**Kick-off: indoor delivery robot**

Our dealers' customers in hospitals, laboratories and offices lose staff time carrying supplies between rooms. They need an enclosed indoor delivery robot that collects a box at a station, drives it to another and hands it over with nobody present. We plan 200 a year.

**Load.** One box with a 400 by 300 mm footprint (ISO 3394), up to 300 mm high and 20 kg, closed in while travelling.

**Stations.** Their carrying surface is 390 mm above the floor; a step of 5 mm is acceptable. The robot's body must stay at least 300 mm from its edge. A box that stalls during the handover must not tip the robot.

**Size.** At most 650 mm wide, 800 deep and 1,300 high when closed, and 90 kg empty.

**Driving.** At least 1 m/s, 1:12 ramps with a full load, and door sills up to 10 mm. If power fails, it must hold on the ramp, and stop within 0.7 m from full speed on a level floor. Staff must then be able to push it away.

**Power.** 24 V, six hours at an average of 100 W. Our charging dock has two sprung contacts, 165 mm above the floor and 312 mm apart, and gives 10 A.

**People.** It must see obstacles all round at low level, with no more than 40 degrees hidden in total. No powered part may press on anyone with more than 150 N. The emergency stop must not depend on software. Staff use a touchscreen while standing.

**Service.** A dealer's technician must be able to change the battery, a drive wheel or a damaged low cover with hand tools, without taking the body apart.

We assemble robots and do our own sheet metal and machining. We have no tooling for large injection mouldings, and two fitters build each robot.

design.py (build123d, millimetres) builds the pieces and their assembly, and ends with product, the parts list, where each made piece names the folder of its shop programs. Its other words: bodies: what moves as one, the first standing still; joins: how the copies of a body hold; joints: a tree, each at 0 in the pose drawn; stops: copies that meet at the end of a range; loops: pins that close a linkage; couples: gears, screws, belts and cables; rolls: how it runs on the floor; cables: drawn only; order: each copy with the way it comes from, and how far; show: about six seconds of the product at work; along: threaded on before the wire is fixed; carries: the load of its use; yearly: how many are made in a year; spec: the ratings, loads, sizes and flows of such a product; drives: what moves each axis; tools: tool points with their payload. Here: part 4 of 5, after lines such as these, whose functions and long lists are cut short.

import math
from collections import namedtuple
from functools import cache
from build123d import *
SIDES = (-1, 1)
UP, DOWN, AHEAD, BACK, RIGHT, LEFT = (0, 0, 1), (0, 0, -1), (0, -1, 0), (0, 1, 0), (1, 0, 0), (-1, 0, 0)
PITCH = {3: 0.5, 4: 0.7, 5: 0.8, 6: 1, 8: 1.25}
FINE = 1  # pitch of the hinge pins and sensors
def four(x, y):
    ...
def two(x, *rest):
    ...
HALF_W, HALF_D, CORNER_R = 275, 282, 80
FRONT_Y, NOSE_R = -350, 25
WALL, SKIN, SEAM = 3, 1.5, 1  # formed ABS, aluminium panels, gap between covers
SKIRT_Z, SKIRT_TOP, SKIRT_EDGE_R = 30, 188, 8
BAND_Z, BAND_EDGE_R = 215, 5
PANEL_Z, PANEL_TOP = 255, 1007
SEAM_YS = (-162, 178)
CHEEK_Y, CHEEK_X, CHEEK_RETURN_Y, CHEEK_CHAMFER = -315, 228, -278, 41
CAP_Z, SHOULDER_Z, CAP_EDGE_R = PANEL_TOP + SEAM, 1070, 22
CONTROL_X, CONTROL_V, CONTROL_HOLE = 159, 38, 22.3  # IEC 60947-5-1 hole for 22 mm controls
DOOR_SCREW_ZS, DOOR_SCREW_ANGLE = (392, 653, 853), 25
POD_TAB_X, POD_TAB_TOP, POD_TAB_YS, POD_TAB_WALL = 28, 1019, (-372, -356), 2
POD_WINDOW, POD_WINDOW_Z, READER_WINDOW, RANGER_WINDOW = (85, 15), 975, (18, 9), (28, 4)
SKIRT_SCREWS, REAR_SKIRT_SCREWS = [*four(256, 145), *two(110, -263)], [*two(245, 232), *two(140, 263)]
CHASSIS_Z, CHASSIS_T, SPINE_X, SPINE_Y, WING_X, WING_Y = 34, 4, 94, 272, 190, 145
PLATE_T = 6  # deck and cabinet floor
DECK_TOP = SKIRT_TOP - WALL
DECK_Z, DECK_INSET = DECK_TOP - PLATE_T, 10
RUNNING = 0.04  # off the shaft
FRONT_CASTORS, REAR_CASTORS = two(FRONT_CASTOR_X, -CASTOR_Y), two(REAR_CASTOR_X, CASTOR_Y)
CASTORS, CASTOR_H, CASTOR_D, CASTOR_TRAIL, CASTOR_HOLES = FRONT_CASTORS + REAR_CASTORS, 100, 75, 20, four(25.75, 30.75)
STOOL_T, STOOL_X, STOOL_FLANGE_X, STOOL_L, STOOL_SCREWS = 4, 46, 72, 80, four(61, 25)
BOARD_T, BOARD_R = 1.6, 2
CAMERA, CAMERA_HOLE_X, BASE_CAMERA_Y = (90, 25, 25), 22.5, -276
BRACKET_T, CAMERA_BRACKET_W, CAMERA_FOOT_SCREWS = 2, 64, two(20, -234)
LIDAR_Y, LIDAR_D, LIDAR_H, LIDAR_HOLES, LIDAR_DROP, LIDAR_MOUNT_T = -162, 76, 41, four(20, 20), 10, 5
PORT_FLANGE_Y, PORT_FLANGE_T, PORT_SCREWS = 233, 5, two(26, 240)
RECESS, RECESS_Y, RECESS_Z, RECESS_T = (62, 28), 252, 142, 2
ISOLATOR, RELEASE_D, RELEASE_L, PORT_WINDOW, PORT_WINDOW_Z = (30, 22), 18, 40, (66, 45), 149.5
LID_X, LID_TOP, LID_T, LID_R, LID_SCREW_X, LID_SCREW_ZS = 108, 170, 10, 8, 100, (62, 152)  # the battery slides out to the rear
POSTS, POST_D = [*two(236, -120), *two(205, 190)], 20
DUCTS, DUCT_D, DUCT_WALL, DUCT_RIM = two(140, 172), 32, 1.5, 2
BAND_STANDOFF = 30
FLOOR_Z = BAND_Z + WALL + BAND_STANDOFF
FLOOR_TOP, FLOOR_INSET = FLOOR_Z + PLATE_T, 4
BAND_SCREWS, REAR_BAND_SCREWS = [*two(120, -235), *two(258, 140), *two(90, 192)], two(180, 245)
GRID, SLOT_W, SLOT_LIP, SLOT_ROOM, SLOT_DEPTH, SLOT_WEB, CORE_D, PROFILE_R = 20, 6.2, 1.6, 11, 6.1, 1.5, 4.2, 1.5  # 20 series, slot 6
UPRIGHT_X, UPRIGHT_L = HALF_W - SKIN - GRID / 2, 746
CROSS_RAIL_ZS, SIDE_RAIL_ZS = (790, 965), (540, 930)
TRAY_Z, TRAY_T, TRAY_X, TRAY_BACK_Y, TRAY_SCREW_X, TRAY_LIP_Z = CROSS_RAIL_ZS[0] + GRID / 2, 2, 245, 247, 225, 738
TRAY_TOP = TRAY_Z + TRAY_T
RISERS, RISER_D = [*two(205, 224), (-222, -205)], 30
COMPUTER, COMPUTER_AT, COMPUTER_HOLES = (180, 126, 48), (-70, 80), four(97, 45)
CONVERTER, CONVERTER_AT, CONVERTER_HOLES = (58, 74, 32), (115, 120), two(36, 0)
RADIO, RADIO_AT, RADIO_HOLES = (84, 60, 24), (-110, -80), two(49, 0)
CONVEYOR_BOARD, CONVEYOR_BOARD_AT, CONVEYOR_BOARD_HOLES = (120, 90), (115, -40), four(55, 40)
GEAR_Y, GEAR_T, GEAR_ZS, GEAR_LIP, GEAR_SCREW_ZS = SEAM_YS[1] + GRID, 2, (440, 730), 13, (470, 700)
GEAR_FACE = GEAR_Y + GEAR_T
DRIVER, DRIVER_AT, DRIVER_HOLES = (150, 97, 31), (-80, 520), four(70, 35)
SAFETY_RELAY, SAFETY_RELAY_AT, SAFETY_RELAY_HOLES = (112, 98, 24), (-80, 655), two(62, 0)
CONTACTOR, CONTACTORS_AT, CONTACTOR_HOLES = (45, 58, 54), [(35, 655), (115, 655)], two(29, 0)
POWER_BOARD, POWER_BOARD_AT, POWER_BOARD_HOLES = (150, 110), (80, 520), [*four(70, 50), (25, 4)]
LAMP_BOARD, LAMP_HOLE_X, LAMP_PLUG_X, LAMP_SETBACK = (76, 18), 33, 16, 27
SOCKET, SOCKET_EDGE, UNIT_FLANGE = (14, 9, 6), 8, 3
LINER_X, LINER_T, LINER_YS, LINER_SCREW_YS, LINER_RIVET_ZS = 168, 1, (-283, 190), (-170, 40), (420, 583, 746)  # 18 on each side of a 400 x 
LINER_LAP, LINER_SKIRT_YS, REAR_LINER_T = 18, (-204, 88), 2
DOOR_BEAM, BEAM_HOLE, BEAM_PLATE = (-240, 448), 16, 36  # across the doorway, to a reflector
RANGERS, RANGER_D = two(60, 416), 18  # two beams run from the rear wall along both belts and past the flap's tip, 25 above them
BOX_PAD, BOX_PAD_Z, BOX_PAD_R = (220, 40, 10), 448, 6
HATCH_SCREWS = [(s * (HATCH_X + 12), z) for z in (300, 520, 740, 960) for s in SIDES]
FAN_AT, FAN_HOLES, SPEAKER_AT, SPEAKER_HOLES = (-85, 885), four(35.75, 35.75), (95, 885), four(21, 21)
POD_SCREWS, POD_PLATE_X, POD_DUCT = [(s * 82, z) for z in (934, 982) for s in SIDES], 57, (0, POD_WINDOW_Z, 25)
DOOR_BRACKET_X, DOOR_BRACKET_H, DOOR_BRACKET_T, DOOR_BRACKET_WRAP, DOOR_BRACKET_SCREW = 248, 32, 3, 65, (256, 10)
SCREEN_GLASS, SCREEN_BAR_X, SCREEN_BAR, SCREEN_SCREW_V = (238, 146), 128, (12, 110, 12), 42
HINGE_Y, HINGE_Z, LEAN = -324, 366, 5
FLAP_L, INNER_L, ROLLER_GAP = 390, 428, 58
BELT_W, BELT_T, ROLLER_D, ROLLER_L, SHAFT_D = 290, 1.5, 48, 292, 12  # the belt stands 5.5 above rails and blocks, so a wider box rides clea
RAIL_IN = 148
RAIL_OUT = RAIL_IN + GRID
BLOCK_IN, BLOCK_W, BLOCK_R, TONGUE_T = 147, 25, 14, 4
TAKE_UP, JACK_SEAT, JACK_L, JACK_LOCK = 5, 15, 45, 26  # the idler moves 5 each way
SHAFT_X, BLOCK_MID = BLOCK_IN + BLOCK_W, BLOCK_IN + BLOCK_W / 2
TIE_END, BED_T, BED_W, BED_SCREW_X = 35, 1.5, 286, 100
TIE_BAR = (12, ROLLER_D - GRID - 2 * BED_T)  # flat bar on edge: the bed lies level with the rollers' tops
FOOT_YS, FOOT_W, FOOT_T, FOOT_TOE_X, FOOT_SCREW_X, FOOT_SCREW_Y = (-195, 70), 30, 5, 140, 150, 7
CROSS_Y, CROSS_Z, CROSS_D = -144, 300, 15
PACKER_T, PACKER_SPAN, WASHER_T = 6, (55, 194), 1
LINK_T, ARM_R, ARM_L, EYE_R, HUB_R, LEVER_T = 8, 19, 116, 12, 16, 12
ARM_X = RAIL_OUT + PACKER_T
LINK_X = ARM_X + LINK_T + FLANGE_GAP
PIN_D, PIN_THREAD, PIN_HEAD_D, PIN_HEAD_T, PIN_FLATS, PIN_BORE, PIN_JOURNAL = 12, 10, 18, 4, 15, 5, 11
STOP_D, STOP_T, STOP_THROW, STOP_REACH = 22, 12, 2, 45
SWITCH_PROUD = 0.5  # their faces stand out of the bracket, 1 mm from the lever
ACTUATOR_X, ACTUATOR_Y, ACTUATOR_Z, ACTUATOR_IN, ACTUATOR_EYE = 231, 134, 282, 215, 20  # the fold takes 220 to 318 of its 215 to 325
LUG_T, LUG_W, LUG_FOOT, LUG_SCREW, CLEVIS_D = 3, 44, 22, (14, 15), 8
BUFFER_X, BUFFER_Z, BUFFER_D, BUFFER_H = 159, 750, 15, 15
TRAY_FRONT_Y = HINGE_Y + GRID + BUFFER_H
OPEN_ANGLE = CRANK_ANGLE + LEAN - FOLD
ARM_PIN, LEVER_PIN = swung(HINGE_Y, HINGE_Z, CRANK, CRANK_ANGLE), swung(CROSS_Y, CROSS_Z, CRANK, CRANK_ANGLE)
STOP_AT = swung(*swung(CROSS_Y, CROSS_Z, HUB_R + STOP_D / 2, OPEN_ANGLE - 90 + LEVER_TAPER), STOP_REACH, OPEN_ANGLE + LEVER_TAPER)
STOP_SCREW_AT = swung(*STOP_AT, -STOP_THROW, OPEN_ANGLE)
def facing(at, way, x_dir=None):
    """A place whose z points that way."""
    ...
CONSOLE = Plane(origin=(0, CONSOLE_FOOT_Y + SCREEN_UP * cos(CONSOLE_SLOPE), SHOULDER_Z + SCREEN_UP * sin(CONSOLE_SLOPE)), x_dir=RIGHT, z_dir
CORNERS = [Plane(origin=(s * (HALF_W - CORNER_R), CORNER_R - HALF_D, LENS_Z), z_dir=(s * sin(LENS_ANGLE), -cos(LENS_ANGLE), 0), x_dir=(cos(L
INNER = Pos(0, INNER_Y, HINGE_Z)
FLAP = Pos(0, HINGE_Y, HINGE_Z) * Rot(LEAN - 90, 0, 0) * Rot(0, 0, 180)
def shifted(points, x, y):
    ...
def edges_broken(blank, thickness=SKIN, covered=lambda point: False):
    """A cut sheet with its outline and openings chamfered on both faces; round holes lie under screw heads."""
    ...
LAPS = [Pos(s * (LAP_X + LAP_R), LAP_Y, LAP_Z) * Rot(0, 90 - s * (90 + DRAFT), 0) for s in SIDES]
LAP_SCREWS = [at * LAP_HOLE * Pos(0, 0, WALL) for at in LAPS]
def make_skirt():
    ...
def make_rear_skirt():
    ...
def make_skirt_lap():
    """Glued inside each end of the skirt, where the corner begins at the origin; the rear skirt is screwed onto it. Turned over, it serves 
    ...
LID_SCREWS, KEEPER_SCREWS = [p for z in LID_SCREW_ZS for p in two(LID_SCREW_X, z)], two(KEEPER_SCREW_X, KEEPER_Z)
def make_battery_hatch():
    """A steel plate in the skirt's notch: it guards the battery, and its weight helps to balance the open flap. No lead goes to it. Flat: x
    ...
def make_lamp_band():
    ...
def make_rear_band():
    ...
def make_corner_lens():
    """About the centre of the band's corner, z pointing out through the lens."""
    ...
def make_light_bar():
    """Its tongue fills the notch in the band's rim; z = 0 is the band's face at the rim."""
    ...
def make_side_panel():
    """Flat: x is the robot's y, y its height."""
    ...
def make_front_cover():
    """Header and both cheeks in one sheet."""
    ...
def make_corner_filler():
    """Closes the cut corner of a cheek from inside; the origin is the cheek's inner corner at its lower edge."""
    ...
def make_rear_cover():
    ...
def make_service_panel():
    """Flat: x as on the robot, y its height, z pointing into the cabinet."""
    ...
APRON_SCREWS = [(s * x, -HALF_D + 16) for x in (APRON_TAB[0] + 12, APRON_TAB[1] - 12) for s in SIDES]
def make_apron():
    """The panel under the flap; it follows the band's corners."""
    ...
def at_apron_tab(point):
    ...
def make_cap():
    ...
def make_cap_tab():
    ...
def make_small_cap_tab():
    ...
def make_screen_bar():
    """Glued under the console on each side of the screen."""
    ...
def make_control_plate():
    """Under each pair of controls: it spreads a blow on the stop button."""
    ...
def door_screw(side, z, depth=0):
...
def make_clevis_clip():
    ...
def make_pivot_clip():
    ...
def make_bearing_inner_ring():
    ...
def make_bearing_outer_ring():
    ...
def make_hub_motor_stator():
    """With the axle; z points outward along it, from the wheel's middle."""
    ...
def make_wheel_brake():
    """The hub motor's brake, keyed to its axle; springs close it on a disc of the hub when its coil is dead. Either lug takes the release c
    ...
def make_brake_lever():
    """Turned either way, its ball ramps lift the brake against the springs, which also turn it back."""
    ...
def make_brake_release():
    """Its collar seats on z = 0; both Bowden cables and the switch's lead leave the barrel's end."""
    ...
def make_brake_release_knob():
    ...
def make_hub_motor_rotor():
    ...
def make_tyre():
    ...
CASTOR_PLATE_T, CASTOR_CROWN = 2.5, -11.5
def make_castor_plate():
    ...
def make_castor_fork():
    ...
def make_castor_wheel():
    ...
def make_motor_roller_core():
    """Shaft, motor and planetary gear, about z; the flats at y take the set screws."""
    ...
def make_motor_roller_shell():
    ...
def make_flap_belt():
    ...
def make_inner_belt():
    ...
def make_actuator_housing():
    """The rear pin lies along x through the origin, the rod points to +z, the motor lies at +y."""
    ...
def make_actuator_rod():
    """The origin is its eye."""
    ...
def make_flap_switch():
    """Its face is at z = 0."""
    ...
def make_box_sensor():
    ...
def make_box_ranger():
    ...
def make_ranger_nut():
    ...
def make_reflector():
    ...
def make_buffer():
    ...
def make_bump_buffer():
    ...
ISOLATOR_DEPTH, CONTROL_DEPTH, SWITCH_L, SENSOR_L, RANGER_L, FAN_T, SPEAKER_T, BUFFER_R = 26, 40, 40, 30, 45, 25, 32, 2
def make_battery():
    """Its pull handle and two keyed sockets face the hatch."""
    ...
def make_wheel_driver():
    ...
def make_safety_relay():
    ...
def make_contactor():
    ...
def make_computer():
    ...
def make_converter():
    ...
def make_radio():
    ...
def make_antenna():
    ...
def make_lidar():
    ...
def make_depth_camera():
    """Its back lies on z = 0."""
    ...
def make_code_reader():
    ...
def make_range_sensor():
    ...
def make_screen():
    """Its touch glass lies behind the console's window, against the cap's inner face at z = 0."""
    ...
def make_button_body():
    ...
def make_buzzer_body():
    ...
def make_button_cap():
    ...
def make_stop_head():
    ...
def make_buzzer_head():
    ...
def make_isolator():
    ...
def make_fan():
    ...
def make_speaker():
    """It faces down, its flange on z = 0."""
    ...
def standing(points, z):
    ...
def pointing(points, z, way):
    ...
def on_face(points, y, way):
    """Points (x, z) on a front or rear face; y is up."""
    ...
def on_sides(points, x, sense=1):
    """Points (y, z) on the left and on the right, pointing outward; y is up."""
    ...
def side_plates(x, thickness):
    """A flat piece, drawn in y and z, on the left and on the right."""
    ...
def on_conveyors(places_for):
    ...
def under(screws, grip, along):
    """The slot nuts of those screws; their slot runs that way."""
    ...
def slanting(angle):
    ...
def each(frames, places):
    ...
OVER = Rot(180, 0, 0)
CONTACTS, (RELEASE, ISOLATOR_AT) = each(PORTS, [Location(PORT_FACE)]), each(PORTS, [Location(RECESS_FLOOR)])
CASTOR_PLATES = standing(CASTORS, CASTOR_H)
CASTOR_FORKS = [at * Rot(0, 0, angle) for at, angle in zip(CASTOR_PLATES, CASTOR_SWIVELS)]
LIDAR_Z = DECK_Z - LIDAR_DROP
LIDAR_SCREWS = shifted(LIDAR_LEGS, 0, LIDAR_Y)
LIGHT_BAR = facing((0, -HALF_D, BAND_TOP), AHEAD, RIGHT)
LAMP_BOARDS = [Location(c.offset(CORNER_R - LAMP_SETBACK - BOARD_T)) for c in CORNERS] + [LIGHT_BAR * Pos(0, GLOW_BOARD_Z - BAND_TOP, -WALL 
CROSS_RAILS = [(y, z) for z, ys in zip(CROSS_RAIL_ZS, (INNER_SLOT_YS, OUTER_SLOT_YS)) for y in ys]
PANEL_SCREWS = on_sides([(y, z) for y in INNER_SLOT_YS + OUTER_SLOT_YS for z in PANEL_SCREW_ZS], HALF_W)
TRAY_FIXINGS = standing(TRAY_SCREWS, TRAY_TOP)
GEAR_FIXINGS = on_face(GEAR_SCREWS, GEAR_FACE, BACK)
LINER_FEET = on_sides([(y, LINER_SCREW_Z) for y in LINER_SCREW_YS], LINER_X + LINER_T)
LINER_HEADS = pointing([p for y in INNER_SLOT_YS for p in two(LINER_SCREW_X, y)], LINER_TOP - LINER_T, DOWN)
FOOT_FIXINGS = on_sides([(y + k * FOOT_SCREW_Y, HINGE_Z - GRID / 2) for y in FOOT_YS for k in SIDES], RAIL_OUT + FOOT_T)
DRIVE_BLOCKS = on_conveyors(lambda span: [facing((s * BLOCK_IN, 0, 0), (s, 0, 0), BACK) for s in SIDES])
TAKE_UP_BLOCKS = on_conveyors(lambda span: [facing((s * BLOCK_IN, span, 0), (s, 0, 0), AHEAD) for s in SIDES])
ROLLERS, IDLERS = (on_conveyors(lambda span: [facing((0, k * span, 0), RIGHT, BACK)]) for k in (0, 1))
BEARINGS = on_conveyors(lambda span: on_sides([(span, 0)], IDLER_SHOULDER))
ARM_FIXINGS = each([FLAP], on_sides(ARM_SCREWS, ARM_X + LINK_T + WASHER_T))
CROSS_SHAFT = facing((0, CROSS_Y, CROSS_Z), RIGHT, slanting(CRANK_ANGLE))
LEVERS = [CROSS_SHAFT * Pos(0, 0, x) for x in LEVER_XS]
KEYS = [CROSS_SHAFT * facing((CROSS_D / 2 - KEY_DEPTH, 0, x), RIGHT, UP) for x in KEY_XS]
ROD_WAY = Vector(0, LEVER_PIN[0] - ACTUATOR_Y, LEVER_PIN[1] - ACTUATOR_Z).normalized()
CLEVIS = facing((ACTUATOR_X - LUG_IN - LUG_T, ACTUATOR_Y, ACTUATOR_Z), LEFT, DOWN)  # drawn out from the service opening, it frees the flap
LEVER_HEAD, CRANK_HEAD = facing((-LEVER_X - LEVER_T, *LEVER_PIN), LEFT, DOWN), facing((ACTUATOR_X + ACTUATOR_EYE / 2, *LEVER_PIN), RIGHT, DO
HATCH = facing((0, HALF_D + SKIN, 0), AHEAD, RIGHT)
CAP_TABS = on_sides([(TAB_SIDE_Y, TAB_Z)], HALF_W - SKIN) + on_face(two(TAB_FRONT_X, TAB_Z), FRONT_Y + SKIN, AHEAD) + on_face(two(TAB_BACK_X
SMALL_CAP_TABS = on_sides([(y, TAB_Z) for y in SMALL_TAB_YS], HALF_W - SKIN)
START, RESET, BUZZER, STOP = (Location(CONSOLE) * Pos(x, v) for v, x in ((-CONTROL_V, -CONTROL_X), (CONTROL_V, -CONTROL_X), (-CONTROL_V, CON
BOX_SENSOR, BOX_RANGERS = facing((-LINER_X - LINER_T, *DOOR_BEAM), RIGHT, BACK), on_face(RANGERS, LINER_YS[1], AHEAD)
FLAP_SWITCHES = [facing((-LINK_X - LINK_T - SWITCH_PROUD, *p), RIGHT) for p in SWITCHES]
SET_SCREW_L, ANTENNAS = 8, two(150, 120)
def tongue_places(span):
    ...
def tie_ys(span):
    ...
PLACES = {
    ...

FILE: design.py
    "Brake release nut": [RELEASE * Pos(0, 0, -RECESS_T) * OVER],
    "Charging block screw": pointing(DECK_PORT_SCREWS, DECK_Z - PORT_FLANGE_T, DOWN),
    "Deck": [Pos(0, 0, DECK_Z)],
    "Deck screw": standing(PILLARS, DECK_TOP),
    "Castor stool": standing(FRONT_CASTORS, CASTOR_H),
    "Stool screw": standing(DECK_STOOL_SCREWS, DECK_TOP),
    "Stool nut": pointing(DECK_STOOL_SCREWS, DECK_Z - STOOL_T, DOWN),
    "Castor plate": CASTOR_PLATES,
    "Castor fork": CASTOR_FORKS,
    "Castor wheel": CASTOR_FORKS,
    "Castor screw": each(CASTOR_PLATES[:2], standing(CASTOR_HOLES, STOOL_T)),
    "Castor nut": each(CASTOR_PLATES[:2], pointing(CASTOR_HOLES, -CASTOR_PLATE_T, DOWN)),
    "Rear castor screw": each(CASTOR_PLATES[2:], pointing(CASTOR_HOLES, -CASTOR_PLATE_T, DOWN)),
    "Slit post": standing(POSTS, DECK_TOP),
    "Cable duct": standing(DUCTS, DUCT_Z),
    "Post screw": pointing(POSTS, DECK_Z, DOWN) + standing(POSTS, FLOOR_TOP),
    "Lidar mount": [Pos(0, LIDAR_Y, LIDAR_Z - LIDAR_MOUNT_T)],
    "Lidar": [Pos(0, LIDAR_Y, LIDAR_Z)],
    "Lidar screw": pointing(shifted(LIDAR_HOLES, 0, LIDAR_Y), LIDAR_Z - LIDAR_MOUNT_T, DOWN),
    "Lidar spacer": standing(LIDAR_SCREWS, LIDAR_Z),
    "Lidar mount screw": pointing(LIDAR_SCREWS, LIDAR_Z - LIDAR_MOUNT_T, DOWN),
    "Skirt": [Pos()],
    "Rear skirt": [Pos()],
    "Skirt lap": LAPS,
    "Skirt screw": standing(SKIRT_SCREWS + REAR_SKIRT_SCREWS, SKIRT_TOP) + LAP_SCREWS,
    "Battery hatch": [facing((0, SPINE_Y + LID_T, 0), AHEAD, RIGHT)],
    "Battery hatch screw": on_face(LID_SCREWS, SPINE_Y + LID_T, BACK),
    # Lamp band and frame
    "Cabinet floor": [Pos(0, 0, FLOOR_Z)],
    "Band standoff": standing(BAND_SCREWS + REAR_BAND_SCREWS, FLOOR_Z),
    "Lamp band": [Pos()],
    "Rear band": [Pos()],
    "Band screw": pointing(BAND_SCREWS + REAR_BAND_SCREWS, BAND_Z, DOWN),
    "Corner lens": [Location(c) for c in CORNERS],
    "Light bar": [LIGHT_BAR],
    "Lamp board": LAMP_BOARDS,
    "Lamp screw": each(LAMP_BOARDS, pointing(two(LAMP_HOLE_X, 0), 0, DOWN)),
    "Upright": [Pos(s * UPRIGHT_X, y, FLOOR_TOP) * Rot(0, 0, 90 - 90 * s) for s in SIDES for y in SEAM_YS],
    "Upright screw": pointing(UPRIGHT_SCREWS, FLOOR_Z, DOWN),
    "Cross rail": [facing((0, y, z), RIGHT, BACK) for y, z in CROSS_RAILS],
    "Cross rail bolt": on_sides(CROSS_RAILS, UPRIGHT_X + GRID / 2 - SLOT_DEPTH),
    "Side rail": [facing((s * UPRIGHT_X, sum(SEAM_YS) / 2, z), BACK, RIGHT) for s in SIDES for z in SIDE_RAIL_ZS],
    "Side rail bolt": [at for k, y in zip(SIDES, SEAM_YS) for z in SIDE_RAIL_ZS for at in on_face(two(UPRIGHT_X, z), y + k * (GRID - SLOT_DEPTH), (0, k, 0))],
    "Panel slot nut": under(PANEL_SCREWS, SKIN, UP) + under(GEAR_FIXINGS, GEAR_T, UP),
    "Cross rail slot nut": under(TRAY_FIXINGS, TRAY_T, RIGHT) + under(LINER_HEADS, LINER_T, RIGHT),
    # Conveyors
    "Inner rail": [INNER * facing((s * (RAIL_IN + GRID / 2), rail_middle(INNER_L), 0), (0, -s, 0), (s, 0, 0)) for s in SIDES],
    "Flap rail": [FLAP * facing((s * (RAIL_IN + GRID / 2), rail_middle(FLAP_L), 0), (0, -s, 0), (s, 0, 0)) for s in SIDES],
    "Slot cover": each([FLAP], pointing(two(RAIL_IN + GRID / 2, rail_middle(FLAP_L)), -GRID, DOWN)),
    "Tie bar": on_conveyors(lambda span: [facing((0, y, GRID / 2), RIGHT, way) for y, way in zip(tie_ys(span), (AHEAD, BACK, BACK))]),
    "Tie bolt": on_conveyors(lambda span: on_sides([(y, GRID / 2) for y in tie_ys(span)], RAIL_OUT - SLOT_DEPTH)),
    "Inner bed": [INNER * Pos(0, rail_middle(INNER_L), GRID / 2)],
    "Flap bed": [FLAP * Pos(0, rail_middle(FLAP_L), GRID / 2)],

    "Bed screw": on_conveyors(lambda span: [at for k, y in zip(SIDES, tie_ys(span)[::2]) for at in on_face(two(BED_SCREW_X, GRID / 2), y + k * (TIE_BAR[0] / 2 + BED_T), (0, k, 0))]),
    "Drive block": DRIVE_BLOCKS,
    "Take-up block": TAKE_UP_BLOCKS,
    "Tongue screw": on_conveyors(lambda span: on_sides(tongue_places(span), SHAFT_X)),
    "Rail slot nut": on_conveyors(lambda span: under(on_sides(tongue_places(span), SHAFT_X), TONGUE_T, BACK)) + under(FOOT_FIXINGS, FOOT_T, BACK) + under(LINER_FEET, LINER_T, BACK),
    "Motor roller core": ROLLERS,
    "Motor roller shell": ROLLERS,
    "Idler": IDLERS,
    "Idler shaft": IDLERS,
    "Idler cap": BEARINGS,
    "Bearing inner ring": BEARINGS,
    "Bearing outer ring": BEARINGS,
    "Jack screw": each(TAKE_UP_BLOCKS, [facing((-JACK_SEAT, 0, BLOCK_W / 2), LEFT)]),
    "Block set screw": on_conveyors(lambda span: standing(two(BLOCK_MID, 0), SHAFT_D / 2 - 1 + SET_SCREW_L) + standing(two(BLOCK_MID, span - JACK_LOCK), 5 / 2 + SET_SCREW_L)),
    "Inner belt": [INNER],
    "Flap belt": [FLAP],
    "Conveyor foot": [Pos(s * RAIL_OUT, y, FLOOR_TOP) * Rot(0, 0, 90 - 90 * s) for s in SIDES for y in FOOT_YS],
    "Foot screw": standing(FOOT_SCREWS, FLOOR_TOP + FOOT_T),
    "Foot rail screw": FOOT_FIXINGS,
    # Folding drive
    "Arm packer": each([FLAP], side_plates(RAIL_OUT, PACKER_T)),
    "Hinge arm": each([FLAP], side_plates(ARM_X, LINK_T)),
    "Arm screw": ARM_FIXINGS,
    "Arm washer": each(ARM_FIXINGS, [Pos(0, 0, -WASHER_T)]),
    "Arm slot nut": under(ARM_FIXINGS, WASHER_T + LINK_T + PACKER_T, slanting(-LEAN)),
    "Hinge bracket": side_plates(LINK_X, LINK_T),
    "Bracket screw": pointing(BRACKET_SCREWS, FLOOR_Z, DOWN),
    "Hinge bush": on_sides([(HINGE_Y, HINGE_Z)], LINK_X + LINK_T),
    "Hinge pin": on_sides([(HINGE_Y, HINGE_Z)], ARM_X + LINK_T),
    "Cable bush": on_sides([(HINGE_Y, HINGE_Z)], ARM_X + LINK_T + PIN_JOURNAL + PIN_HEAD_T)[:1],
    "Shaft bush": on_sides([(CROSS_Y, CROSS_Z)], LINK_X + LINK_T),
    "Cross shaft": [CROSS_SHAFT],
    "Key": KEYS[:1],
    "Long key": KEYS[1:],
    "Lever": LEVERS,
    "Lever set screw": each(LEVERS, [facing((0, (CROSS_D - RUNNING) / 2 + SET_SCREW_L, LEVER_T / 2), BACK)]),
    "Link": [at * Pos(*ARM_PIN) * Rot(0, 0, math.degrees(math.atan2(CROSS_Z - HINGE_Z, CROSS_Y - HINGE_Y))) for at in side_plates(LINK_X, LINK_T)],
    "Link bush": on_sides([ARM_PIN], LINK_X, -1) + on_sides([LEVER_PIN], LINK_X + LINK_T),
    "Arm pin": on_sides([ARM_PIN], ARM_X + LINK_T),
    "Lever pin": [LEVER_HEAD],
    "Crank pin": [CRANK_HEAD],
    "Link clip": [LEVER_HEAD * Pos(0, 0, -LEVER_GRIP - 0.72), CRANK_HEAD * Pos(0, 0, -CRANK_GRIP - 0.72)],
    "Flap stop": [at * Pos(*STOP_AT) * Rot(0, 0, 90 - OPEN_ANGLE) for at in side_plates(LINK_X + LINK_T, STOP_T)],
    "Stop screw": on_sides([STOP_SCREW_AT], LINK_X + LINK_T + STOP_T),
    "Flap switch": FLAP_SWITCHES,
    "Switch nut": each(FLAP_SWITCHES, [Pos(0, 0, LINK_T + SWITCH_PROUD)]),
    "Actuator lug": [Pos(ACTUATOR_X + s * LUG_IN, ACTUATOR_Y, FLOOR_TOP) * Rot(0, 0, 90 - 90 * s) for s in SIDES],
    "Lug screw": standing(LUG_SCREWS, FLOOR_TOP + LUG_T),
    "Actuator housing": [facing((ACTUATOR_X, ACTUATOR_Y, ACTUATOR_Z), ROD_WAY, RIGHT)],
    "Actuator rod": [facing((ACTUATOR_X, *LEVER_PIN), ROD_WAY, RIGHT)],
    "Clevis pin": [CLEVIS],
    "Clevis clip": [CLEVIS * Pos(0, 0, -CLEVIS_GRIP - 0.72)],
    # Load bay and electronics
    "Left liner": [Pos()],
    "Right liner": [Pos()],
    "Rear liner": [facing((0, LINER_YS[1] + REAR_LINER_T, 0), AHEAD, RIGHT)],
    "Rivet": on_face(LINER_RIVETS, LINER_YS[1] + REAR_LINER_T, BACK),
    "Liner screw": LINER_FEET + LINER_HEADS,
    "Box pad": on_face([(0, BOX_PAD_Z)], LINER_YS[1], AHEAD),
    "Sensor plate": [BOX_SENSOR * OVER],
    "Box sensor": [BOX_SENSOR],
    "Sensor nut": [BOX_SENSOR * Pos(0, 0, -BRACKET_T) * OVER],
    "Reflector": [facing((LINER_X + LINER_T, *DOOR_BEAM), RIGHT, BACK)],
    "Box distance sensor": BOX_RANGERS,
    "Distance sensor nut": each(BOX_RANGERS, [Pos(0, 0, -REAR_LINER_T) * OVER]),
    "Mounting plate": [Pos()],
    "Mounting plate screw": GEAR_FIXINGS,
    "Wheel driver": on_face([DRIVER_AT], GEAR_FACE, BACK),
    "Safety relay": on_face([SAFETY_RELAY_AT], GEAR_FACE, BACK),
    "Contactor": on_face(CONTACTORS_AT, GEAR_FACE, BACK),
    "Power board": on_face([POWER_BOARD_AT], GEAR_Y + STANDOFF_L, BACK),
    "Board standoff": on_face(POWER_BOARD_SCREWS, GEAR_Y, BACK) + standing(CONVEYOR_BOARD_SCREWS, TRAY_Z),
    "Board screw": on_face(POWER_BOARD_SCREWS, GEAR_Y + STANDOFF_L + BOARD_T, BACK) + standing(CONVEYOR_BOARD_SCREWS, TRAY_Z + STANDOFF_L + BOARD_T),
    "Electronics tray": [Pos(0, 0, TRAY_Z)],
    "Tray screw": TRAY_FIXINGS,
    "Riser grommet": standing(RISERS, TRAY_TOP),
    "Computer": standing([COMPUTER_AT], TRAY_TOP),
    "Converter": standing([CONVERTER_AT], TRAY_TOP),
    "Radio": standing([RADIO_AT], TRAY_TOP),
    "Unit clinch nut": pointing(UNIT_SCREWS, TRAY_Z, DOWN) + on_face(GEAR_UNIT_SCREWS, GEAR_Y, AHEAD),
    "Unit screw": standing(UNIT_SCREWS, TRAY_TOP + UNIT_FLANGE) + on_face(GEAR_UNIT_SCREWS, GEAR_FACE + UNIT_FLANGE, BACK),
    "Conveyor board": standing([CONVEYOR_BOARD_AT], TRAY_Z + STANDOFF_L),
    "Buffer": on_face(two(BUFFER_X, BUFFER_Z), TRAY_FRONT_Y, AHEAD),
    "Buffer nut": on_face(two(BUFFER_X, BUFFER_Z), TRAY_FRONT_Y + TRAY_T, BACK),
    # Covers
    "Apron": [Pos()],
    "Apron screw": standing(APRON_SCREWS, FLOOR_TOP + SKIN),
    "Side panel": side_plates(HALF_W - SKIN, SKIN),
    "Front cover": [Pos()],
    "Rear cover": [Pos()],
    "Panel screw": PANEL_SCREWS,
    "Corner filler": [Pos(s * (HALF_W - SKIN), CHEEK_Y + SKIN, PANEL_Z) * Rot(0, 0, 45 + 45 * s) for s in SIDES],
    "Door bracket": [Pos(0, 0, z) * Rot(0, 90 - 90 * s, 0) for s in SIDES for z in DOOR_SCREW_ZS],
    "Door bracket screw": on_face([p for z in DOOR_SCREW_ZS for k in SIDES for p in two(DOOR_BRACKET_SCREW[0], z + k * DOOR_BRACKET_SCREW[1])], CHEEK_Y + SKIN, BACK),
    "Door": [Pos()],
    "Door screw": [facing(*door_screw(s, z)) for s in SIDES for z in DOOR_SCREW_ZS],
    "Pod": [Pos()],
    "Pod plate": on_face([(0, POD_WINDOW_Z)], POD_PLATE_Y, BACK),
    "Pod plate screw": on_face(two(POD_PLATE_X, POD_WINDOW_Z), POD_PLATE_Y + BRACKET_T, BACK),
    "Pod screw": on_face(POD_SCREWS, FRONT_Y + SKIN, BACK),
    "Pod grommet": on_face([POD_DUCT[:2]], FRONT_Y, AHEAD),
    "Code reader": [Location(POD_CHIN.offset(-WALL))],
    "Range sensor": [Location(POD_BROW.offset(-POD_TAB_WALL))],
    "Clinch nut": on_face(HATCH_SCREWS, HALF_D - SKIN, AHEAD),
    "Service panel": [HATCH],
    "Service panel screw": on_face(HATCH_SCREWS, HALF_D + SKIN, BACK),
    "Fan": [HATCH * Pos(*FAN_AT, SKIN)],
    "Fan screw": each([HATCH * Pos(*FAN_AT)], pointing(FAN_HOLES, 0, DOWN)),
    "Fan nut": each([HATCH * Pos(*FAN_AT)], standing(FAN_HOLES, SKIN + FAN_T)),
    "Speaker": [HATCH * Pos(*SPEAKER_AT, SKIN)],
    "Speaker screw": each([HATCH * Pos(*SPEAKER_AT)], pointing(SPEAKER_HOLES, 0, DOWN)),
    "Speaker nut": each([HATCH * Pos(*SPEAKER_AT)], standing(SPEAKER_HOLES, SKIN + 2)),
    # Cap
    "Cap": [Pos()],
    "Cap tab": CAP_TABS,
    "Tab insert": CAP_TABS,
    "Tab screw": each(CAP_TABS, [Pos(0, 0, SKIN)]),
    "Small cap tab": SMALL_CAP_TABS,
    "Small tab insert": SMALL_CAP_TABS,
    "Small tab screw": each(SMALL_CAP_TABS, [Pos(0, 0, SKIN)]),
    "Screen bar": each([Location(CONSOLE)], standing(two(SCREEN_BAR_X, 0), -WALL - SCREEN_BAR[2])),
    "Screen": [Location(CONSOLE.offset(-WALL))],
    "Screen screw": each([Location(CONSOLE)], pointing(four(SCREEN_BAR_X, SCREEN_SCREW_V), -WALL - SCREEN_BAR[2] - BRACKET_T, DOWN)),
    "Start button": [START],
    "Start button cap": [START],
    "Reset button": [RESET],
    "Reset button cap": [RESET],
    "Stop button": [STOP],
    "Stop button head": [STOP],
    "Buzzer": [BUZZER],
    "Buzzer head": [BUZZER],
    "Control plate": each([Location(CONSOLE)], standing(two(CONTROL_X, 0), -WALL - BRACKET_T)),
    "Control nut": each([START, RESET, BUZZER, STOP], [Pos(0, 0, -WALL - BRACKET_T) * OVER]),
    "Antenna": pointing(ANTENNAS, SHOULDER_Z - WALL, DOWN),
}

# Lengths of one head and thread differ by half or more, so that they are told apart at a glance
SCREWS = {
    "ISO7380 M3x6": ("Board screw", "Camera screw", "Small tab screw", "Door bracket screw", "Terminal screw"),
    "ISO7380 M3x10": ("Unit screw", "Lidar screw", "Speaker screw", "Contact screw"),
    "ISO7380 M4x6": ("Panel screw", "Tab screw", "Service panel screw", "Apron screw", "Tray screw", "Mounting plate screw", "Liner screw", "Camera bracket screw"),
    "ISO7380 M4x10": ("Bed screw", "Foot rail screw", "Strap screw", "Keeper screw", "Band screw", "Charging block screw"),
    "ISO7380 M4x20": ("Lidar mount screw",),
    "ISO7380 M4x35": ("Fan screw",),
    "ISO7380 M5x12": ("Foot screw", "Lug screw", "Bracket screw"),
    "ISO7380 M5x20": ("Arm screw", "Upright screw"),
    "ISO7380 M6x16": ("Chassis screw", "Castor screw", "Rear castor screw"),
    "ISO7380 M8x20": ("Post screw", "Stop screw"),
    "ISO4762 M5x25": ("Cross rail bolt", "Tie bolt"),
    "ISO4762 M5x45": ("Side rail bolt", "Jack screw"),
    "ISO4762 M8x25": ("Castor arm screw", "Clamp screw"),
    "ISO10642 M3x6": ("Door screw",),
    "ISO10642 M4x8": ("Skirt screw", "Tongue screw"),
    "ISO10642 M4x16": ("Battery hatch screw",),
    "ISO10642 M6x20": ("Deck screw", "Hanger screw", "Stool screw"),
    "ISO4026 M5x8": ("Lever set screw", "Pivot set screw", "Block set screw"),
    "TAPPING 2.9x9.5": ("Lamp screw", "Pod screw", "Pod plate screw", "Screen screw"),
}
SCREW_SIZE = {name: size for size, names in SCREWS.items() for name in names}


def placed(name, piece=None):
    """All copies of a piece; a screw is known by its name."""
    return [at * (piece or make_screw(SCREW_SIZE[name])) for at in PLACES[name]]


if __name__ == "__main__":
    assembly = Compound(children=[
        *placed("Chassis plate", edges_broken(make_chassis_plate(), CHASSIS_T)),  # Chassis plate
        *placed("Spacer", make_spacer()),  # Spacer
        *placed("Hatch post", make_hatch_post()),  # Hatch post
        *placed("Rear foot", make_rear_foot()),  # Rear foot
        *placed("Bump post", make_bump_post()),  # Bump post
        *placed("Bump buffer", make_bump_buffer()),  # Bump buffer
        *placed("Hanger screw"),  # Hanger screw
        *placed("Pivot block", make_pivot_block()),  # Pivot block
        *placed("Pivot bush", make_pivot_bush()),  # Pivot bush
        *placed("Castor arm", make_castor_arm()),  # Castor arm
        *placed("Castor arm screw"),  # Castor arm screw
        *placed("Pivot pin", make_pivot_pin()),  # Pivot pin
        *placed("Pivot clip", make_pivot_clip()),  # Pivot clip
        *placed("Pivot set screw"),  # Pivot set screw
        *placed("Chassis screw"),  # Chassis screw
        *placed("Wheel carrier", make_wheel_carrier()),  # Wheel carrier
        *placed("Axle clamp", make_axle_clamp()),  # Axle clamp
        *placed("Clamp screw"),  # Clamp screw
        *placed("Hub motor stator", make_hub_motor_stator()),  # Hub motor stator
        *placed("Wheel brake", make_wheel_brake()),  # Wheel brake
        *placed("Brake lever", make_brake_lever()),  # Brake lever
        *placed("Hub motor rotor", make_hub_motor_rotor()),  # Hub motor rotor
        *placed("Tyre", make_tyre()),  # Tyre
        *placed("Battery tray", make_battery_tray()),  # Battery tray
        *placed("Battery", make_battery()),  # Battery
        *placed("Battery strap", make_battery_strap()),  # Battery strap
        *placed("Battery keeper", make_battery_keeper()),  # Battery keeper
        *placed("Keeper screw"),  # Keeper screw
        *placed("Battery pad", make_battery_pad()),  # Battery pad
        *placed("Strap screw"),  # Strap screw
        *placed("Wheel driver", make_wheel_driver()),  # Wheel driver
        *placed("Safety relay", make_safety_relay()),  # Safety relay
        *placed("Contactor", make_contactor()),  # Contactor
        *placed("Mounting plate", make_mounting_plate()),  # Mounting plate
        *placed("Mounting plate screw"),  # Mounting plate screw
        *placed("Board standoff", make_board_standoff()),  # Board standoff
        *placed("Power board", make_power_board()),  # Power board
        *placed("Board screw"),  # Board screw
        *placed("Camera bracket", make_camera_bracket()),  # Camera bracket
        *placed("Depth camera", make_depth_camera()),  # Depth camera
        *placed("Camera screw"),  # Camera screw
        *placed("Camera bracket screw"),  # Camera bracket screw
        *placed("Charging block", make_charging_block()),  # Charging block
        *placed("Charging contact", make_charging_contact()),  # Charging contact
        *placed("Contact screw"),  # Contact screw
        *placed("Terminal screw"),  # Terminal screw
        *placed("Isolator", make_isolator()),  # Isolator
        *placed("Release block", make_release_block()),  # Release block
        *placed("Brake release", make_brake_release()),  # Brake release
        *placed("Brake release knob", make_brake_release_knob()),  # Brake release knob
        *placed("Brake release nut", make_ranger_nut()),  # Brake release nut
        *placed("Charging block screw"),  # Charging block screw
        *placed("Deck", make_deck()),  # Deck
        *placed("Deck screw"),  # Deck screw
        *placed("Castor stool", make_castor_stool()),  # Castor stool
        *placed("Stool screw"),  # Stool screw
        *placed("Stool nut", make_m6_nut()),  # Stool nut
        *placed("Castor plate", make_castor_plate()),  # Castor plate
        *placed("Castor fork", make_castor_fork()),  # Castor fork
        *placed("Castor wheel", make_castor_wheel()),  # Castor wheel
        *placed("Castor screw"),  # Castor screw
        *placed("Castor nut", make_m6_nut()),  # Castor nut
        *placed("Rear castor screw"),  # Rear castor screw
        *placed("Slit post", make_slit_post()),  # Slit post
        *placed("Cable duct", make_cable_duct()),  # Cable duct
        *placed("Post screw"),  # Post screw
        *placed("Lidar mount", make_lidar_mount()),  # Lidar mount
        *placed("Lidar", make_lidar()),  # Lidar
        *placed("Lidar screw"),  # Lidar screw
        *placed("Lidar spacer", make_lidar_spacer()),  # Lidar spacer
        *placed("Lidar mount screw"),  # Lidar mount screw
        *placed("Skirt", make_skirt()),  # Skirt
        *placed("Rear skirt", make_rear_skirt()),  # Rear skirt
        *placed("Skirt lap", make_skirt_lap()),  # Skirt lap
        *placed("Skirt screw"),  # Skirt screw
        *placed("Battery hatch", make_battery_hatch()),  # Battery hatch
        *placed("Battery hatch screw"),  # Battery hatch screw
        *placed("Cabinet floor", make_cabinet_floor()),  # Cabinet floor
        *placed("Band standoff", make_band_standoff()),  # Band standoff
        *placed("Lamp band", make_lamp_band()),  # Lamp band
        *placed("Rear band", make_rear_band()),  # Rear band
        *placed("Band screw"),  # Band screw
        *placed("Corner lens", make_corner_lens()),  # Corner lens
        *placed("Light bar", make_light_bar()),  # Light bar
        *placed("Lamp board", make_lamp_board()),  # Lamp board
        *placed("Lamp screw"),  # Lamp screw
        *placed("Upright", make_upright()),  # Upright
        *placed("Upright screw"),  # Upright screw
        *placed("Cross rail", make_cross_rail()),  # Cross rail
        *placed("Cross rail bolt"),  # Cross rail bolt
        *placed("Side rail", make_side_rail()),  # Side rail
        *placed("Side rail bolt"),  # Side rail bolt
        *placed("Panel slot nut", make_ball_slot_nut()),  # Panel slot nut
        *placed("Cross rail slot nut", make_slot_nut()),  # Cross rail slot nut
        *placed("Inner rail", make_inner_rail()),  # Inner rail
        *placed("Flap rail", make_flap_rail()),  # Flap rail
        *placed("Slot cover", make_slot_cover()),  # Slot cover
        *placed("Tie bar", make_tie_bar()),  # Tie bar
        *placed("Tie bolt"),  # Tie bolt
        *placed("Inner bed", make_inner_bed()),  # Inner bed
        *placed("Flap bed", make_flap_bed()),  # Flap bed
        *placed("Bed screw"),  # Bed screw
        *placed("Drive block", make_drive_block()),  # Drive block
        *placed("Take-up block", make_take_up_block()),  # Take-up block
        *placed("Tongue screw"),  # Tongue screw
        *placed("Rail slot nut", make_slot_nut()),  # Rail slot nut
        *placed("Motor roller core", make_motor_roller_core()),  # Motor roller core
        *placed("Motor roller shell", make_motor_roller_shell()),  # Motor roller shell
        *placed("Idler", make_idler()),  # Idler
        *placed("Idler cap", make_idler_cap()),  # Idler cap
        *placed("Idler shaft", make_idler_shaft()),  # Idler shaft
        *placed("Bearing inner ring", make_bearing_inner_ring()),  # Bearing inner ring
        *placed("Bearing outer ring", make_bearing_outer_ring()),  # Bearing outer ring
        *placed("Jack screw"),  # Jack screw
        *placed("Block set screw"),  # Block set screw
        *placed("Inner belt", make_inner_belt()),  # Inner belt
        *placed("Flap belt", make_flap_belt()),  # Flap belt
        *placed("Conveyor foot", make_conveyor_foot()),  # Conveyor foot
        *placed("Foot screw"),  # Foot screw
        *placed("Foot rail screw"),  # Foot rail screw
        *placed("Arm packer", make_arm_packer()),  # Arm packer
        *placed("Hinge arm", make_hinge_arm()),  # Hinge arm
        *placed("Arm screw"),  # Arm screw
        *placed("Arm washer", make_arm_washer()),  # Arm washer
        *placed("Arm slot nut", make_arm_slot_nut()),  # Arm slot nut
        *placed("Hinge bracket", make_hinge_bracket()),  # Hinge bracket
        *placed("Bracket screw"),  # Bracket screw
        *placed("Hinge bush", make_hinge_bush()),  # Hinge bush
        *placed("Hinge pin", make_hinge_pin()),  # Hinge pin
        *placed("Cable bush", make_cable_bush()),  # Cable bush
        *placed("Shaft bush", make_shaft_bush()),  # Shaft bush
        *placed("Cross shaft", make_cross_shaft()),  # Cross shaft
        *placed("Key", make_key()),  # Key
        *placed("Long key", make_long_key()),  # Long key
        *placed("Lever", make_lever()),  # Lever
        *placed("Lever set screw"),  # Lever set screw
        *placed("Link", make_link()),  # Link
        *placed("Link bush", make_link_bush()),  # Link bush
        *placed("Arm pin", make_arm_pin()),  # Arm pin
        *placed("Lever pin", make_lever_pin()),  # Lever pin
        *placed("Crank pin", make_crank_pin()),  # Crank pin
        *placed("Link clip", make_clevis_clip()),  # Link clip
        *placed("Flap stop", make_flap_stop()),  # Flap stop
        *placed("Stop screw"),  # Stop screw
        *placed("Flap switch", make_flap_switch()),  # Flap switch
        *placed("Switch nut", make_switch_nut()),  # Switch nut
        *placed("Actuator lug", make_actuator_lug()),  # Actuator lug
        *placed("Lug screw"),  # Lug screw
        *placed("Actuator housing", make_actuator_housing()),  # Actuator housing
        *placed("Actuator rod", make_actuator_rod()),  # Actuator rod
        *placed("Clevis pin", make_clevis_pin()),  # Clevis pin
        *placed("Clevis clip", make_clevis_clip()),  # Clevis clip
        *placed("Left liner", make_left_liner()),  # Left liner
        *placed("Right liner", make_right_liner()),  # Right liner
        *placed("Rear liner", make_rear_liner()),  # Rear liner
        *placed("Rivet", make_rivet()),  # Rivet
        *placed("Liner screw"),  # Liner screw
        *placed("Box pad", make_box_pad()),  # Box pad
        *placed("Box sensor", make_box_sensor()),  # Box sensor
        *placed("Sensor nut", make_sensor_nut()),  # Sensor nut
        *placed("Sensor plate", make_sensor_plate()),  # Sensor plate
        *placed("Reflector", make_reflector()),  # Reflector
        *placed("Box distance sensor", make_box_ranger()),  # Box distance sensor
        *placed("Distance sensor nut", make_ranger_nut()),  # Distance sensor nut
        *placed("Electronics tray", make_electronics_tray()),  # Electronics tray
        *placed("Tray screw"),  # Tray screw
        *placed("Riser grommet", make_riser_grommet()),  # Riser grommet
        *placed("Computer", make_computer()),  # Computer
        *placed("Converter", make_converter()),  # Converter
        *placed("Radio", make_radio()),  # Radio
        *placed("Unit clinch nut", make_unit_clinch_nut()),  # Unit clinch nut
        *placed("Unit screw"),  # Unit screw
        *placed("Conveyor board", make_conveyor_board()),  # Conveyor board
        *placed("Buffer", make_buffer()),  # Buffer
        *placed("Buffer nut", make_m4_nut()),  # Buffer nut
        *placed("Apron", edges_broken(make_apron(), covered=at_apron_tab)),  # Apron
        *placed("Apron screw"),  # Apron screw
        *placed("Side panel", edges_broken(make_side_panel())),  # Side panel
        *placed("Front cover", edges_broken(make_front_cover())),  # Front cover
        *placed("Rear cover", edges_broken(make_rear_cover())),  # Rear cover
        *placed("Panel screw"),  # Panel screw
        *placed("Corner filler", make_corner_filler()),  # Corner filler
        *placed("Door bracket", make_door_bracket()),  # Door bracket
        *placed("Door bracket screw"),  # Door bracket screw
        *placed("Door", make_door()),  # Door
        *placed("Door screw"),  # Door screw
        *placed("Pod", make_pod()),  # Pod
        *placed("Pod plate", make_pod_plate()),  # Pod plate
        *placed("Pod plate screw"),  # Pod plate screw

        *placed("Pod screw"),  # Pod screw
        *placed("Pod grommet", make_pod_grommet()),  # Pod grommet
        *placed("Code reader", make_code_reader()),  # Code reader
        *placed("Range sensor", make_range_sensor()),  # Range sensor
        *placed("Clinch nut", make_clinch_nut()),  # Clinch nut
        *placed("Service panel", edges_broken(make_service_panel())),  # Service panel
        *placed("Service panel screw"),  # Service panel screw
        *placed("Fan", make_fan()),  # Fan
        *placed("Fan screw"),  # Fan screw
        *placed("Fan nut", make_m4_nut()),  # Fan nut
        *placed("Speaker", make_speaker()),  # Speaker
        *placed("Speaker screw"),  # Speaker screw
        *placed("Speaker nut", make_m3_nut()),  # Speaker nut
        *placed("Cap", make_cap()),  # Cap
        *placed("Cap tab", make_cap_tab()),  # Cap tab
        *placed("Tab insert", make_insert()),  # Tab insert
        *placed("Tab screw"),  # Tab screw
        *placed("Small cap tab", make_small_cap_tab()),  # Small cap tab
        *placed("Small tab insert", make_small_insert()),  # Small tab insert
        *placed("Small tab screw"),  # Small tab screw
        *placed("Screen bar", make_screen_bar()),  # Screen bar
        *placed("Screen", make_screen()),  # Screen
        *placed("Screen screw"),  # Screen screw
        *placed("Start button", make_button_body()),  # Start button
        *placed("Start button cap", make_button_cap()),  # Start button cap
        *placed("Reset button", make_button_body()),  # Reset button
        *placed("Reset button cap", make_button_cap()),  # Reset button cap
        *placed("Stop button", make_button_body()),  # Stop button
        *placed("Stop button head", make_stop_head()),  # Stop button head
        *placed("Buzzer", make_buzzer_body()),  # Buzzer
        *placed("Buzzer head", make_buzzer_head()),  # Buzzer head
        *placed("Control plate", make_control_plate()),  # Control plate
        *placed("Control nut", make_control_nut()),  # Control nut
        *placed("Antenna", make_antenna()),  # Antenna
    ])


# ======== The product

WHITE, BLACK, ZINC, ALU, STAINLESS = "#ececee paint", "black plastic", "zinc steel", "aluminium", "stainless steel"
MADE = {
    ("ABS", WHITE): ("Skirt", "Rear skirt", "Lamp band", "Rear band", "Cap", "Door"),
    ("PA12", WHITE): ("Pod", "Corner filler"),
    ("PA12", "light grey plastic"): ("Screen bar",),
    ("ABS", "white plastic"): ("Cap tab", "Small cap tab"),
    ("PA12", BLACK): ("Charging block", "Release block"),
    ("PA12", "#dfe8ff plastic"): ("Corner lens",),
    ("PA12", "#2f62f0 plastic"): ("Light bar",),
    ("aluminium 5052-H32", WHITE): ("Side panel", "Front cover", "Rear cover", "Service panel", "Apron"),
    ("mild steel S235", WHITE): ("Battery hatch",),
    ("aluminium 5052-H32", ALU): ("Deck", "Cabinet floor", "Lidar mount", "Camera bracket", "Pod plate", "Control plate", "Electronics tray", "Mounting plate", "Sensor plate", "Left liner", "Right liner", "Rear liner", "Arm packer", "Skirt lap"),
    ("aluminium 6063-T6", ALU): ("Upright", "Cross rail", "Side rail", "Flap rail", "Inner rail", "Tie bar", "Hatch post"),
    ("aluminium 6061-T6", ALU): ("Spacer", "Rear foot", "Slit post", "Bump post", "Pivot block", "Wheel carrier", "Drive block", "Take-up block", "Idler", "Idler cap"),
    ("mild steel S235", ZINC): ("Chassis plate", "Castor stool", "Battery tray", "Battery strap", "Battery keeper", "Conveyor foot", "Hinge bracket", "Link", "Flap stop", "Actuator lug", "Door bracket"),
    ("structural steel S355", ZINC): ("Axle clamp", "Castor arm", "Hinge arm"),
    ("alloy steel 42CrMo4", ZINC): ("Lever",),
    ("steel C45", "blackened steel"): ("Idler shaft", "Cross shaft", "Hinge pin"),
    ("stainless steel 304", STAINLESS): ("Flap bed", "Inner bed"),
    ("rubber", "black rubber"): ("Box pad",),
    ("foam", "black rubber"): ("Battery pad",),
    ("PVC", BLACK): ("Cable duct",),
    ("copper", "nickel"): ("Charging contact",),
    ("FR4", "green plastic"): ("Power board", "Conveyor board", "Lamp board"),
}


def thread(male, d, z0, z1, pitch=None, at=(0, 0)):
    return {"male": male, "d": d, "pitch": pitch or PITCH[d], "from": [*at, z0], "to": [*at, z1]}


def unit(name, material, finish, grams, *threads):
    return {"bought": name, "material": material, "finish": finish, "grams": grams, **({"threads": list(threads)} if threads else {})}


HUB_MOTOR = "brushless hub motor wheel 170 mm, 24 V 200 W, 6 N m (15 peak), with 4096-count encoder and spring-applied brake 6 N m, coil 8 W, with hand release lever"
BRAKE_RELEASE = "pull knob M18 x 1 for two Bowden cables, stroke 14, with detent and switch, 1 NC, 24 V 1 A"
CASTOR = "plate castor, swivelling, polyurethane wheel 75 x 25, 100 high, offset 20, holes for M6, 75 kg"
MOTOR_ROLLER = "conveyor drum motor 48 x 292, brushless 24 V 30 W, geared 36:1, 2.4 N m, with its own driver"
ACTUATOR = "electric linear actuator 24 V 60 W, 1000 N, 20 mm/s, stroke 110, self-locking, with end switches"
SLOT_NUT = unit("T-slot nut for 20 series profile, M4", "mild steel", ZINC, 2.3, thread(False, 4, 1.3, -3.1))
CONTROLS = {"Start button": ("push button 22 mm, green, 1 NO, 24 V 2 A", "cap", "chrome", "#1f7a52 plastic"),
            "Reset button": ("push button 22 mm, red, 1 NO, 24 V 2 A", "cap", "chrome", "#6a1420 plastic"),
            "Stop button": ("mushroom emergency stop switch 22 mm with metal bezel, head 40, 2 NC, 24 V 3 A", "head", "chrome", "#d8383c plastic"),
            "Buzzer": ("flashing panel buzzer 22 mm, 24 V 20 mA", "head", BLACK, "#b02028 plastic")}
BOUGHT = {
    "Hub motor stator": unit(HUB_MOTOR, "steel", "blackened steel", 1500),
    "Wheel brake": unit(HUB_MOTOR, "steel", ZINC, 750),
    "Brake lever": unit(HUB_MOTOR, "steel", ZINC, 28),
    "Hub motor rotor": unit(HUB_MOTOR, "aluminium", "black paint", 1050),
    "Tyre": unit(HUB_MOTOR, "rubber", "black rubber", 430),
    "Castor plate": unit(CASTOR, "zinc steel", ZINC, 153),
    "Castor fork": unit(CASTOR, "zinc steel", ZINC, 194),
    "Castor wheel": unit(CASTOR, "TPU", "#22262e plastic", 87),
    "Motor roller core": unit(MOTOR_ROLLER, "steel", "steel", 620),
    "Motor roller shell": unit(MOTOR_ROLLER, "steel", ZINC, 430),
    "Actuator housing": unit(ACTUATOR, "aluminium and zinc", ALU, 720),
    "Actuator rod": unit(ACTUATOR, "stainless steel", "chrome", 280),
    "Inner belt": unit("endless PU conveyor belt 290 x 1.5, 1007 long", "TPU", "#d2d5cf plastic", 480),
    "Flap belt": unit("endless PU conveyor belt 290 x 1.5, 931 long", "TPU", "#d2d5cf plastic", 445),
    "Battery": unit("lithium iron phosphate battery 25.6 V 30 Ah with BMS protection, thermistor, 40 A fuse, CAN gauge and pull handle", "ABS", BLACK, 6700),
    "Safety relay": unit("safety relay module 24 V 2 W, two channels, monitored reset, contactor feedback, 3 NO 6 A", "PA6", "yellow plastic", 240),
    "Contactor": unit("DC contactor 24 V 50 A, coil 3 W, with mirror contact", "PA6", "dark grey plastic", 230),
    "Wheel driver": unit("dual brushless servo driver 24 V, 2 x 15 A (30 A peak), CAN with watchdog, brake output", "aluminium", "black paint", 430),
    "Computer": unit("fanless navigation computer 12 V 25 W with IMU, CAN, RS-232, USB and audio amplifier", "aluminium", "dark grey paint", 1100),
    "Converter": unit("DC-DC converter 24 V to 12 V, 10 A", "aluminium", ALU, 260),
    "Radio": unit("Wi-Fi and 4G router 12 V 4 W", "aluminium", "black paint", 190),
    "Antenna": unit("adhesive Wi-Fi and 4G antenna", "ABS", BLACK, 15),
    "Lidar": unit("360 degree lidar 5 V 2 W, 25 m, USB", "ABS", BLACK, 190, *[thread(False, 3, 0, 7, at=p) for p in LIDAR_HOLES]),
    "Depth camera": unit("stereo depth camera 5 V 2 W, USB", "aluminium", BLACK, 72, *[thread(False, 3, 0, 6, at=p) for p in two(CAMERA_HOLE_X, 0)]),
    "Code reader": unit("2D code reader module 5 V 1 W, USB", "ABS", BLACK, 8),
    "Range sensor": unit("time-of-flight range sensor module 5 V 0.2 W", "ABS", BLACK, 2),
    "Screen": unit("rear-mounted open-frame 10.1 inch 16:9 touchscreen 12 V 6 W", "glass", "#1c2c44 plastic", 650),
    "Isolator": unit("snap-in rocker switch 30 x 22, two poles, 24 V 30 A", "PA6", BLACK, 14),
    "Brake release": unit(BRAKE_RELEASE, "brass", "nickel", 60, thread(True, RELEASE_D, 0, -RELEASE_L, FINE)),
    "Brake release knob": unit(BRAKE_RELEASE, "steel", "yellow plastic", 25),
    "Brake release nut": unit("panel nut M18 x 1", "brass", "nickel", 8, thread(False, RELEASE_D, 0, 4, FINE)),
    "Fan": unit("fan 80 x 25, 12 V 1.5 W", "PBT-GF30", BLACK, 75),
    "Speaker": unit("speaker 52 mm, 8 ohm 3 W", "steel", BLACK, 60),
    "Flap switch": unit("inductive proximity switch M8 x 1, range 2 mm, 24 V, PNP", "brass", "nickel", 15, thread(True, 8, 0, SWITCH_L - 8, FINE)),
    "Box sensor": unit("retro-reflective photoelectric sensor M12 x 1, range 1 m, 24 V, PNP", "brass", "nickel", 20, thread(True, 12, 0, -SENSOR_L, FINE)),
    "Reflector": unit("prismatic reflector 36 x 36", "acrylic", "#b02028 plastic", 4),
    "Box distance sensor": unit("time-of-flight laser distance sensor M18 x 1, class 1, range 1.5 m, 24 V, analogue output", "brass", "nickel", 45, thread(True, RANGER_D, 0, -RANGER_L, FINE)),
    "Distance sensor nut": unit("sensor nut M18 x 1", "brass", "nickel", 8, thread(False, RANGER_D, 0, 4, FINE)),
    **{name: unit(kind, "PA6", bezel, 30, thread(True, 22, 0, -16, 1.5)) for name, (kind, _, bezel, _) in CONTROLS.items()},
    **{f"{name} {top}": unit(kind, "PC", colour, 5) for name, (kind, top, _, colour) in CONTROLS.items()},
    "Control nut": unit("panel nut M22 x 1.5", "PA6", BLACK, 2, thread(False, 22, 0, 4, 1.5)),
    "Buffer": unit("rubber buffer 15 x 15, stud M4 x 10", "rubber", "black rubber", 6, thread(True, 4, 0, -10)),
    "Bump buffer": unit("rubber buffer 20 x 15, stud M6 x 10", "rubber", "black rubber", 12, thread(True, 6, 0, -10)),
    "Riser grommet": unit("rubber grommet for a 30 mm hole, 30 x 24, 2 mm panel", "rubber", "black rubber", 4),
    "Pod grommet": unit("rubber grommet for a 25 mm hole, 25 x 20, 1.5 mm panel", "rubber", "black rubber", 2),
    "Cable bush": unit("flanged nylon cable bush 4.2 x 5 x 22", "PA6", "white plastic", 0.2),
    "Hinge bush": unit("flanged plain bush 12 x 14 x 9, flange 20, plastic", "PA6", "dark grey plastic", 0.8),
    "Shaft bush": unit("flanged plain bush 15 x 17 x 9, flange 23, plastic", "PA6", "dark grey plastic", 0.9),
    "Link bush": unit("flanged plain bush 8 x 10 x 7.5, flange 15, plastic", "PA6", "dark grey plastic", 0.5),
    "Pivot bush": unit("flanged plain bush 12 x 14 x 15, flange 20, plastic", "PA6", "dark grey plastic", 1.1),
    "Arm pin": unit("shoulder screw 8 x 10, M6, ISO 7379, 12.9, with thread lock", "alloy steel", "blackened steel", 11, thread(True, 6, 0, -11)),
    "Lever pin": unit("grooved clevis pin 8 x 25, hardened", "alloy steel", "blackened steel", 11),
    "Crank pin": unit("grooved clevis pin 8 x 60, hardened", "alloy steel", "blackened steel", 25),
    "Pivot pin": unit("grooved clevis pin 12 x 65, grip 58, hardened", "alloy steel", "blackened steel", 63),
    "Clevis pin": unit("grooved clevis pin 8 x 30, hardened", "alloy steel", "blackened steel", 13),
    "Key": unit("parallel key DIN6885 A 5 x 5 x 16, steel C45", "steel C45", "steel", 2.9),
    "Long key": unit("parallel key DIN6885 A 5 x 5 x 32, steel C45", "steel C45", "steel", 6.1),
    "Panel slot nut": unit("T-slot nut with spring ball for 20 series profile, M4", "mild steel", ZINC, 3.8, thread(False, 4, 1.3, -3.1)),
    "Cross rail slot nut": SLOT_NUT,
    "Rail slot nut": SLOT_NUT,
    "Arm slot nut": unit("T-slot nut for 20 series profile, M5", "mild steel", ZINC, 2.1, thread(False, 5, 1.3, -3.1)),
    "Slot cover": unit("slot cover strip for 20 series profile, cut to 337", "PP", "#9a9ca4 plastic", 3),
    "Band standoff": unit("hexagon standoff M4 x 30, male and female", "brass", "nickel", 10, thread(True, 4, 0, PLATE_T), thread(False, 4, -BAND_STANDOFF, 9 - BAND_STANDOFF)),
    "Lidar spacer": unit("aluminium spacer 8 x 4.3 x 10", "aluminium", ALU, 1),
    **{name: {"bought": size} for name, size in {
        "Castor nut": "ISO7040 M6", "Stool nut": "ISO7040 M6", "Arm washer": "ISO7089 M5", "Buffer nut": "ISO10511 M4", "Fan nut": "ISO10511 M4", "Speaker nut": "ISO10511 M3", "Sensor nut": "ISO4035 M12x1", "Switch nut": "ISO4035 M8x1",
        "Tab insert": "INSERT M4x6", "Small tab insert": "INSERT M3x4", "Rivet": "RIVET 3.2x3", "Clinch nut": "CLINCH M4", "Unit clinch nut": "CLINCH M3", "Board standoff": "STANDOFF M3x12",
        "Clevis clip": "DIN6799 6", "Link clip": "DIN6799 6", "Pivot clip": "DIN6799 9", "Bearing inner ring": "BEARING 6001", "Bearing outer ring": "BEARING 6001", **SCREW_SIZE}.items()},
}
PIECES = {name: {"folder": name.lower().replace(" ", "_").replace("-", "_"), "material": material, "finish": finish} for (material, finish), names in MADE.items() for name in names} | BOUGHT


def screws_of(*sizes):
    return [PIECES[name] for size in sizes for name in SCREWS[size]]


# Each size of screw is stocked in one material and with one kind of lock
for screw in screws_of("ISO7380 M3x6", "ISO7380 M3x10", "ISO7380 M4x6", "ISO7380 M4x35", "ISO10642 M3x6", "ISO10642 M4x8", "ISO10642 M4x16"):
    screw |= {"material": "stainless steel 304", "finish": "stainless steel"}  # the sizes that come into view are of A2
for screw in screws_of("ISO7380 M5x12", "ISO7380 M5x20", "ISO7380 M6x16", "ISO7380 M8x20", "ISO4762 M8x25", "ISO10642 M6x20", "ISO4026 M5x8"):
    screw["bought"] += " with thread lock"
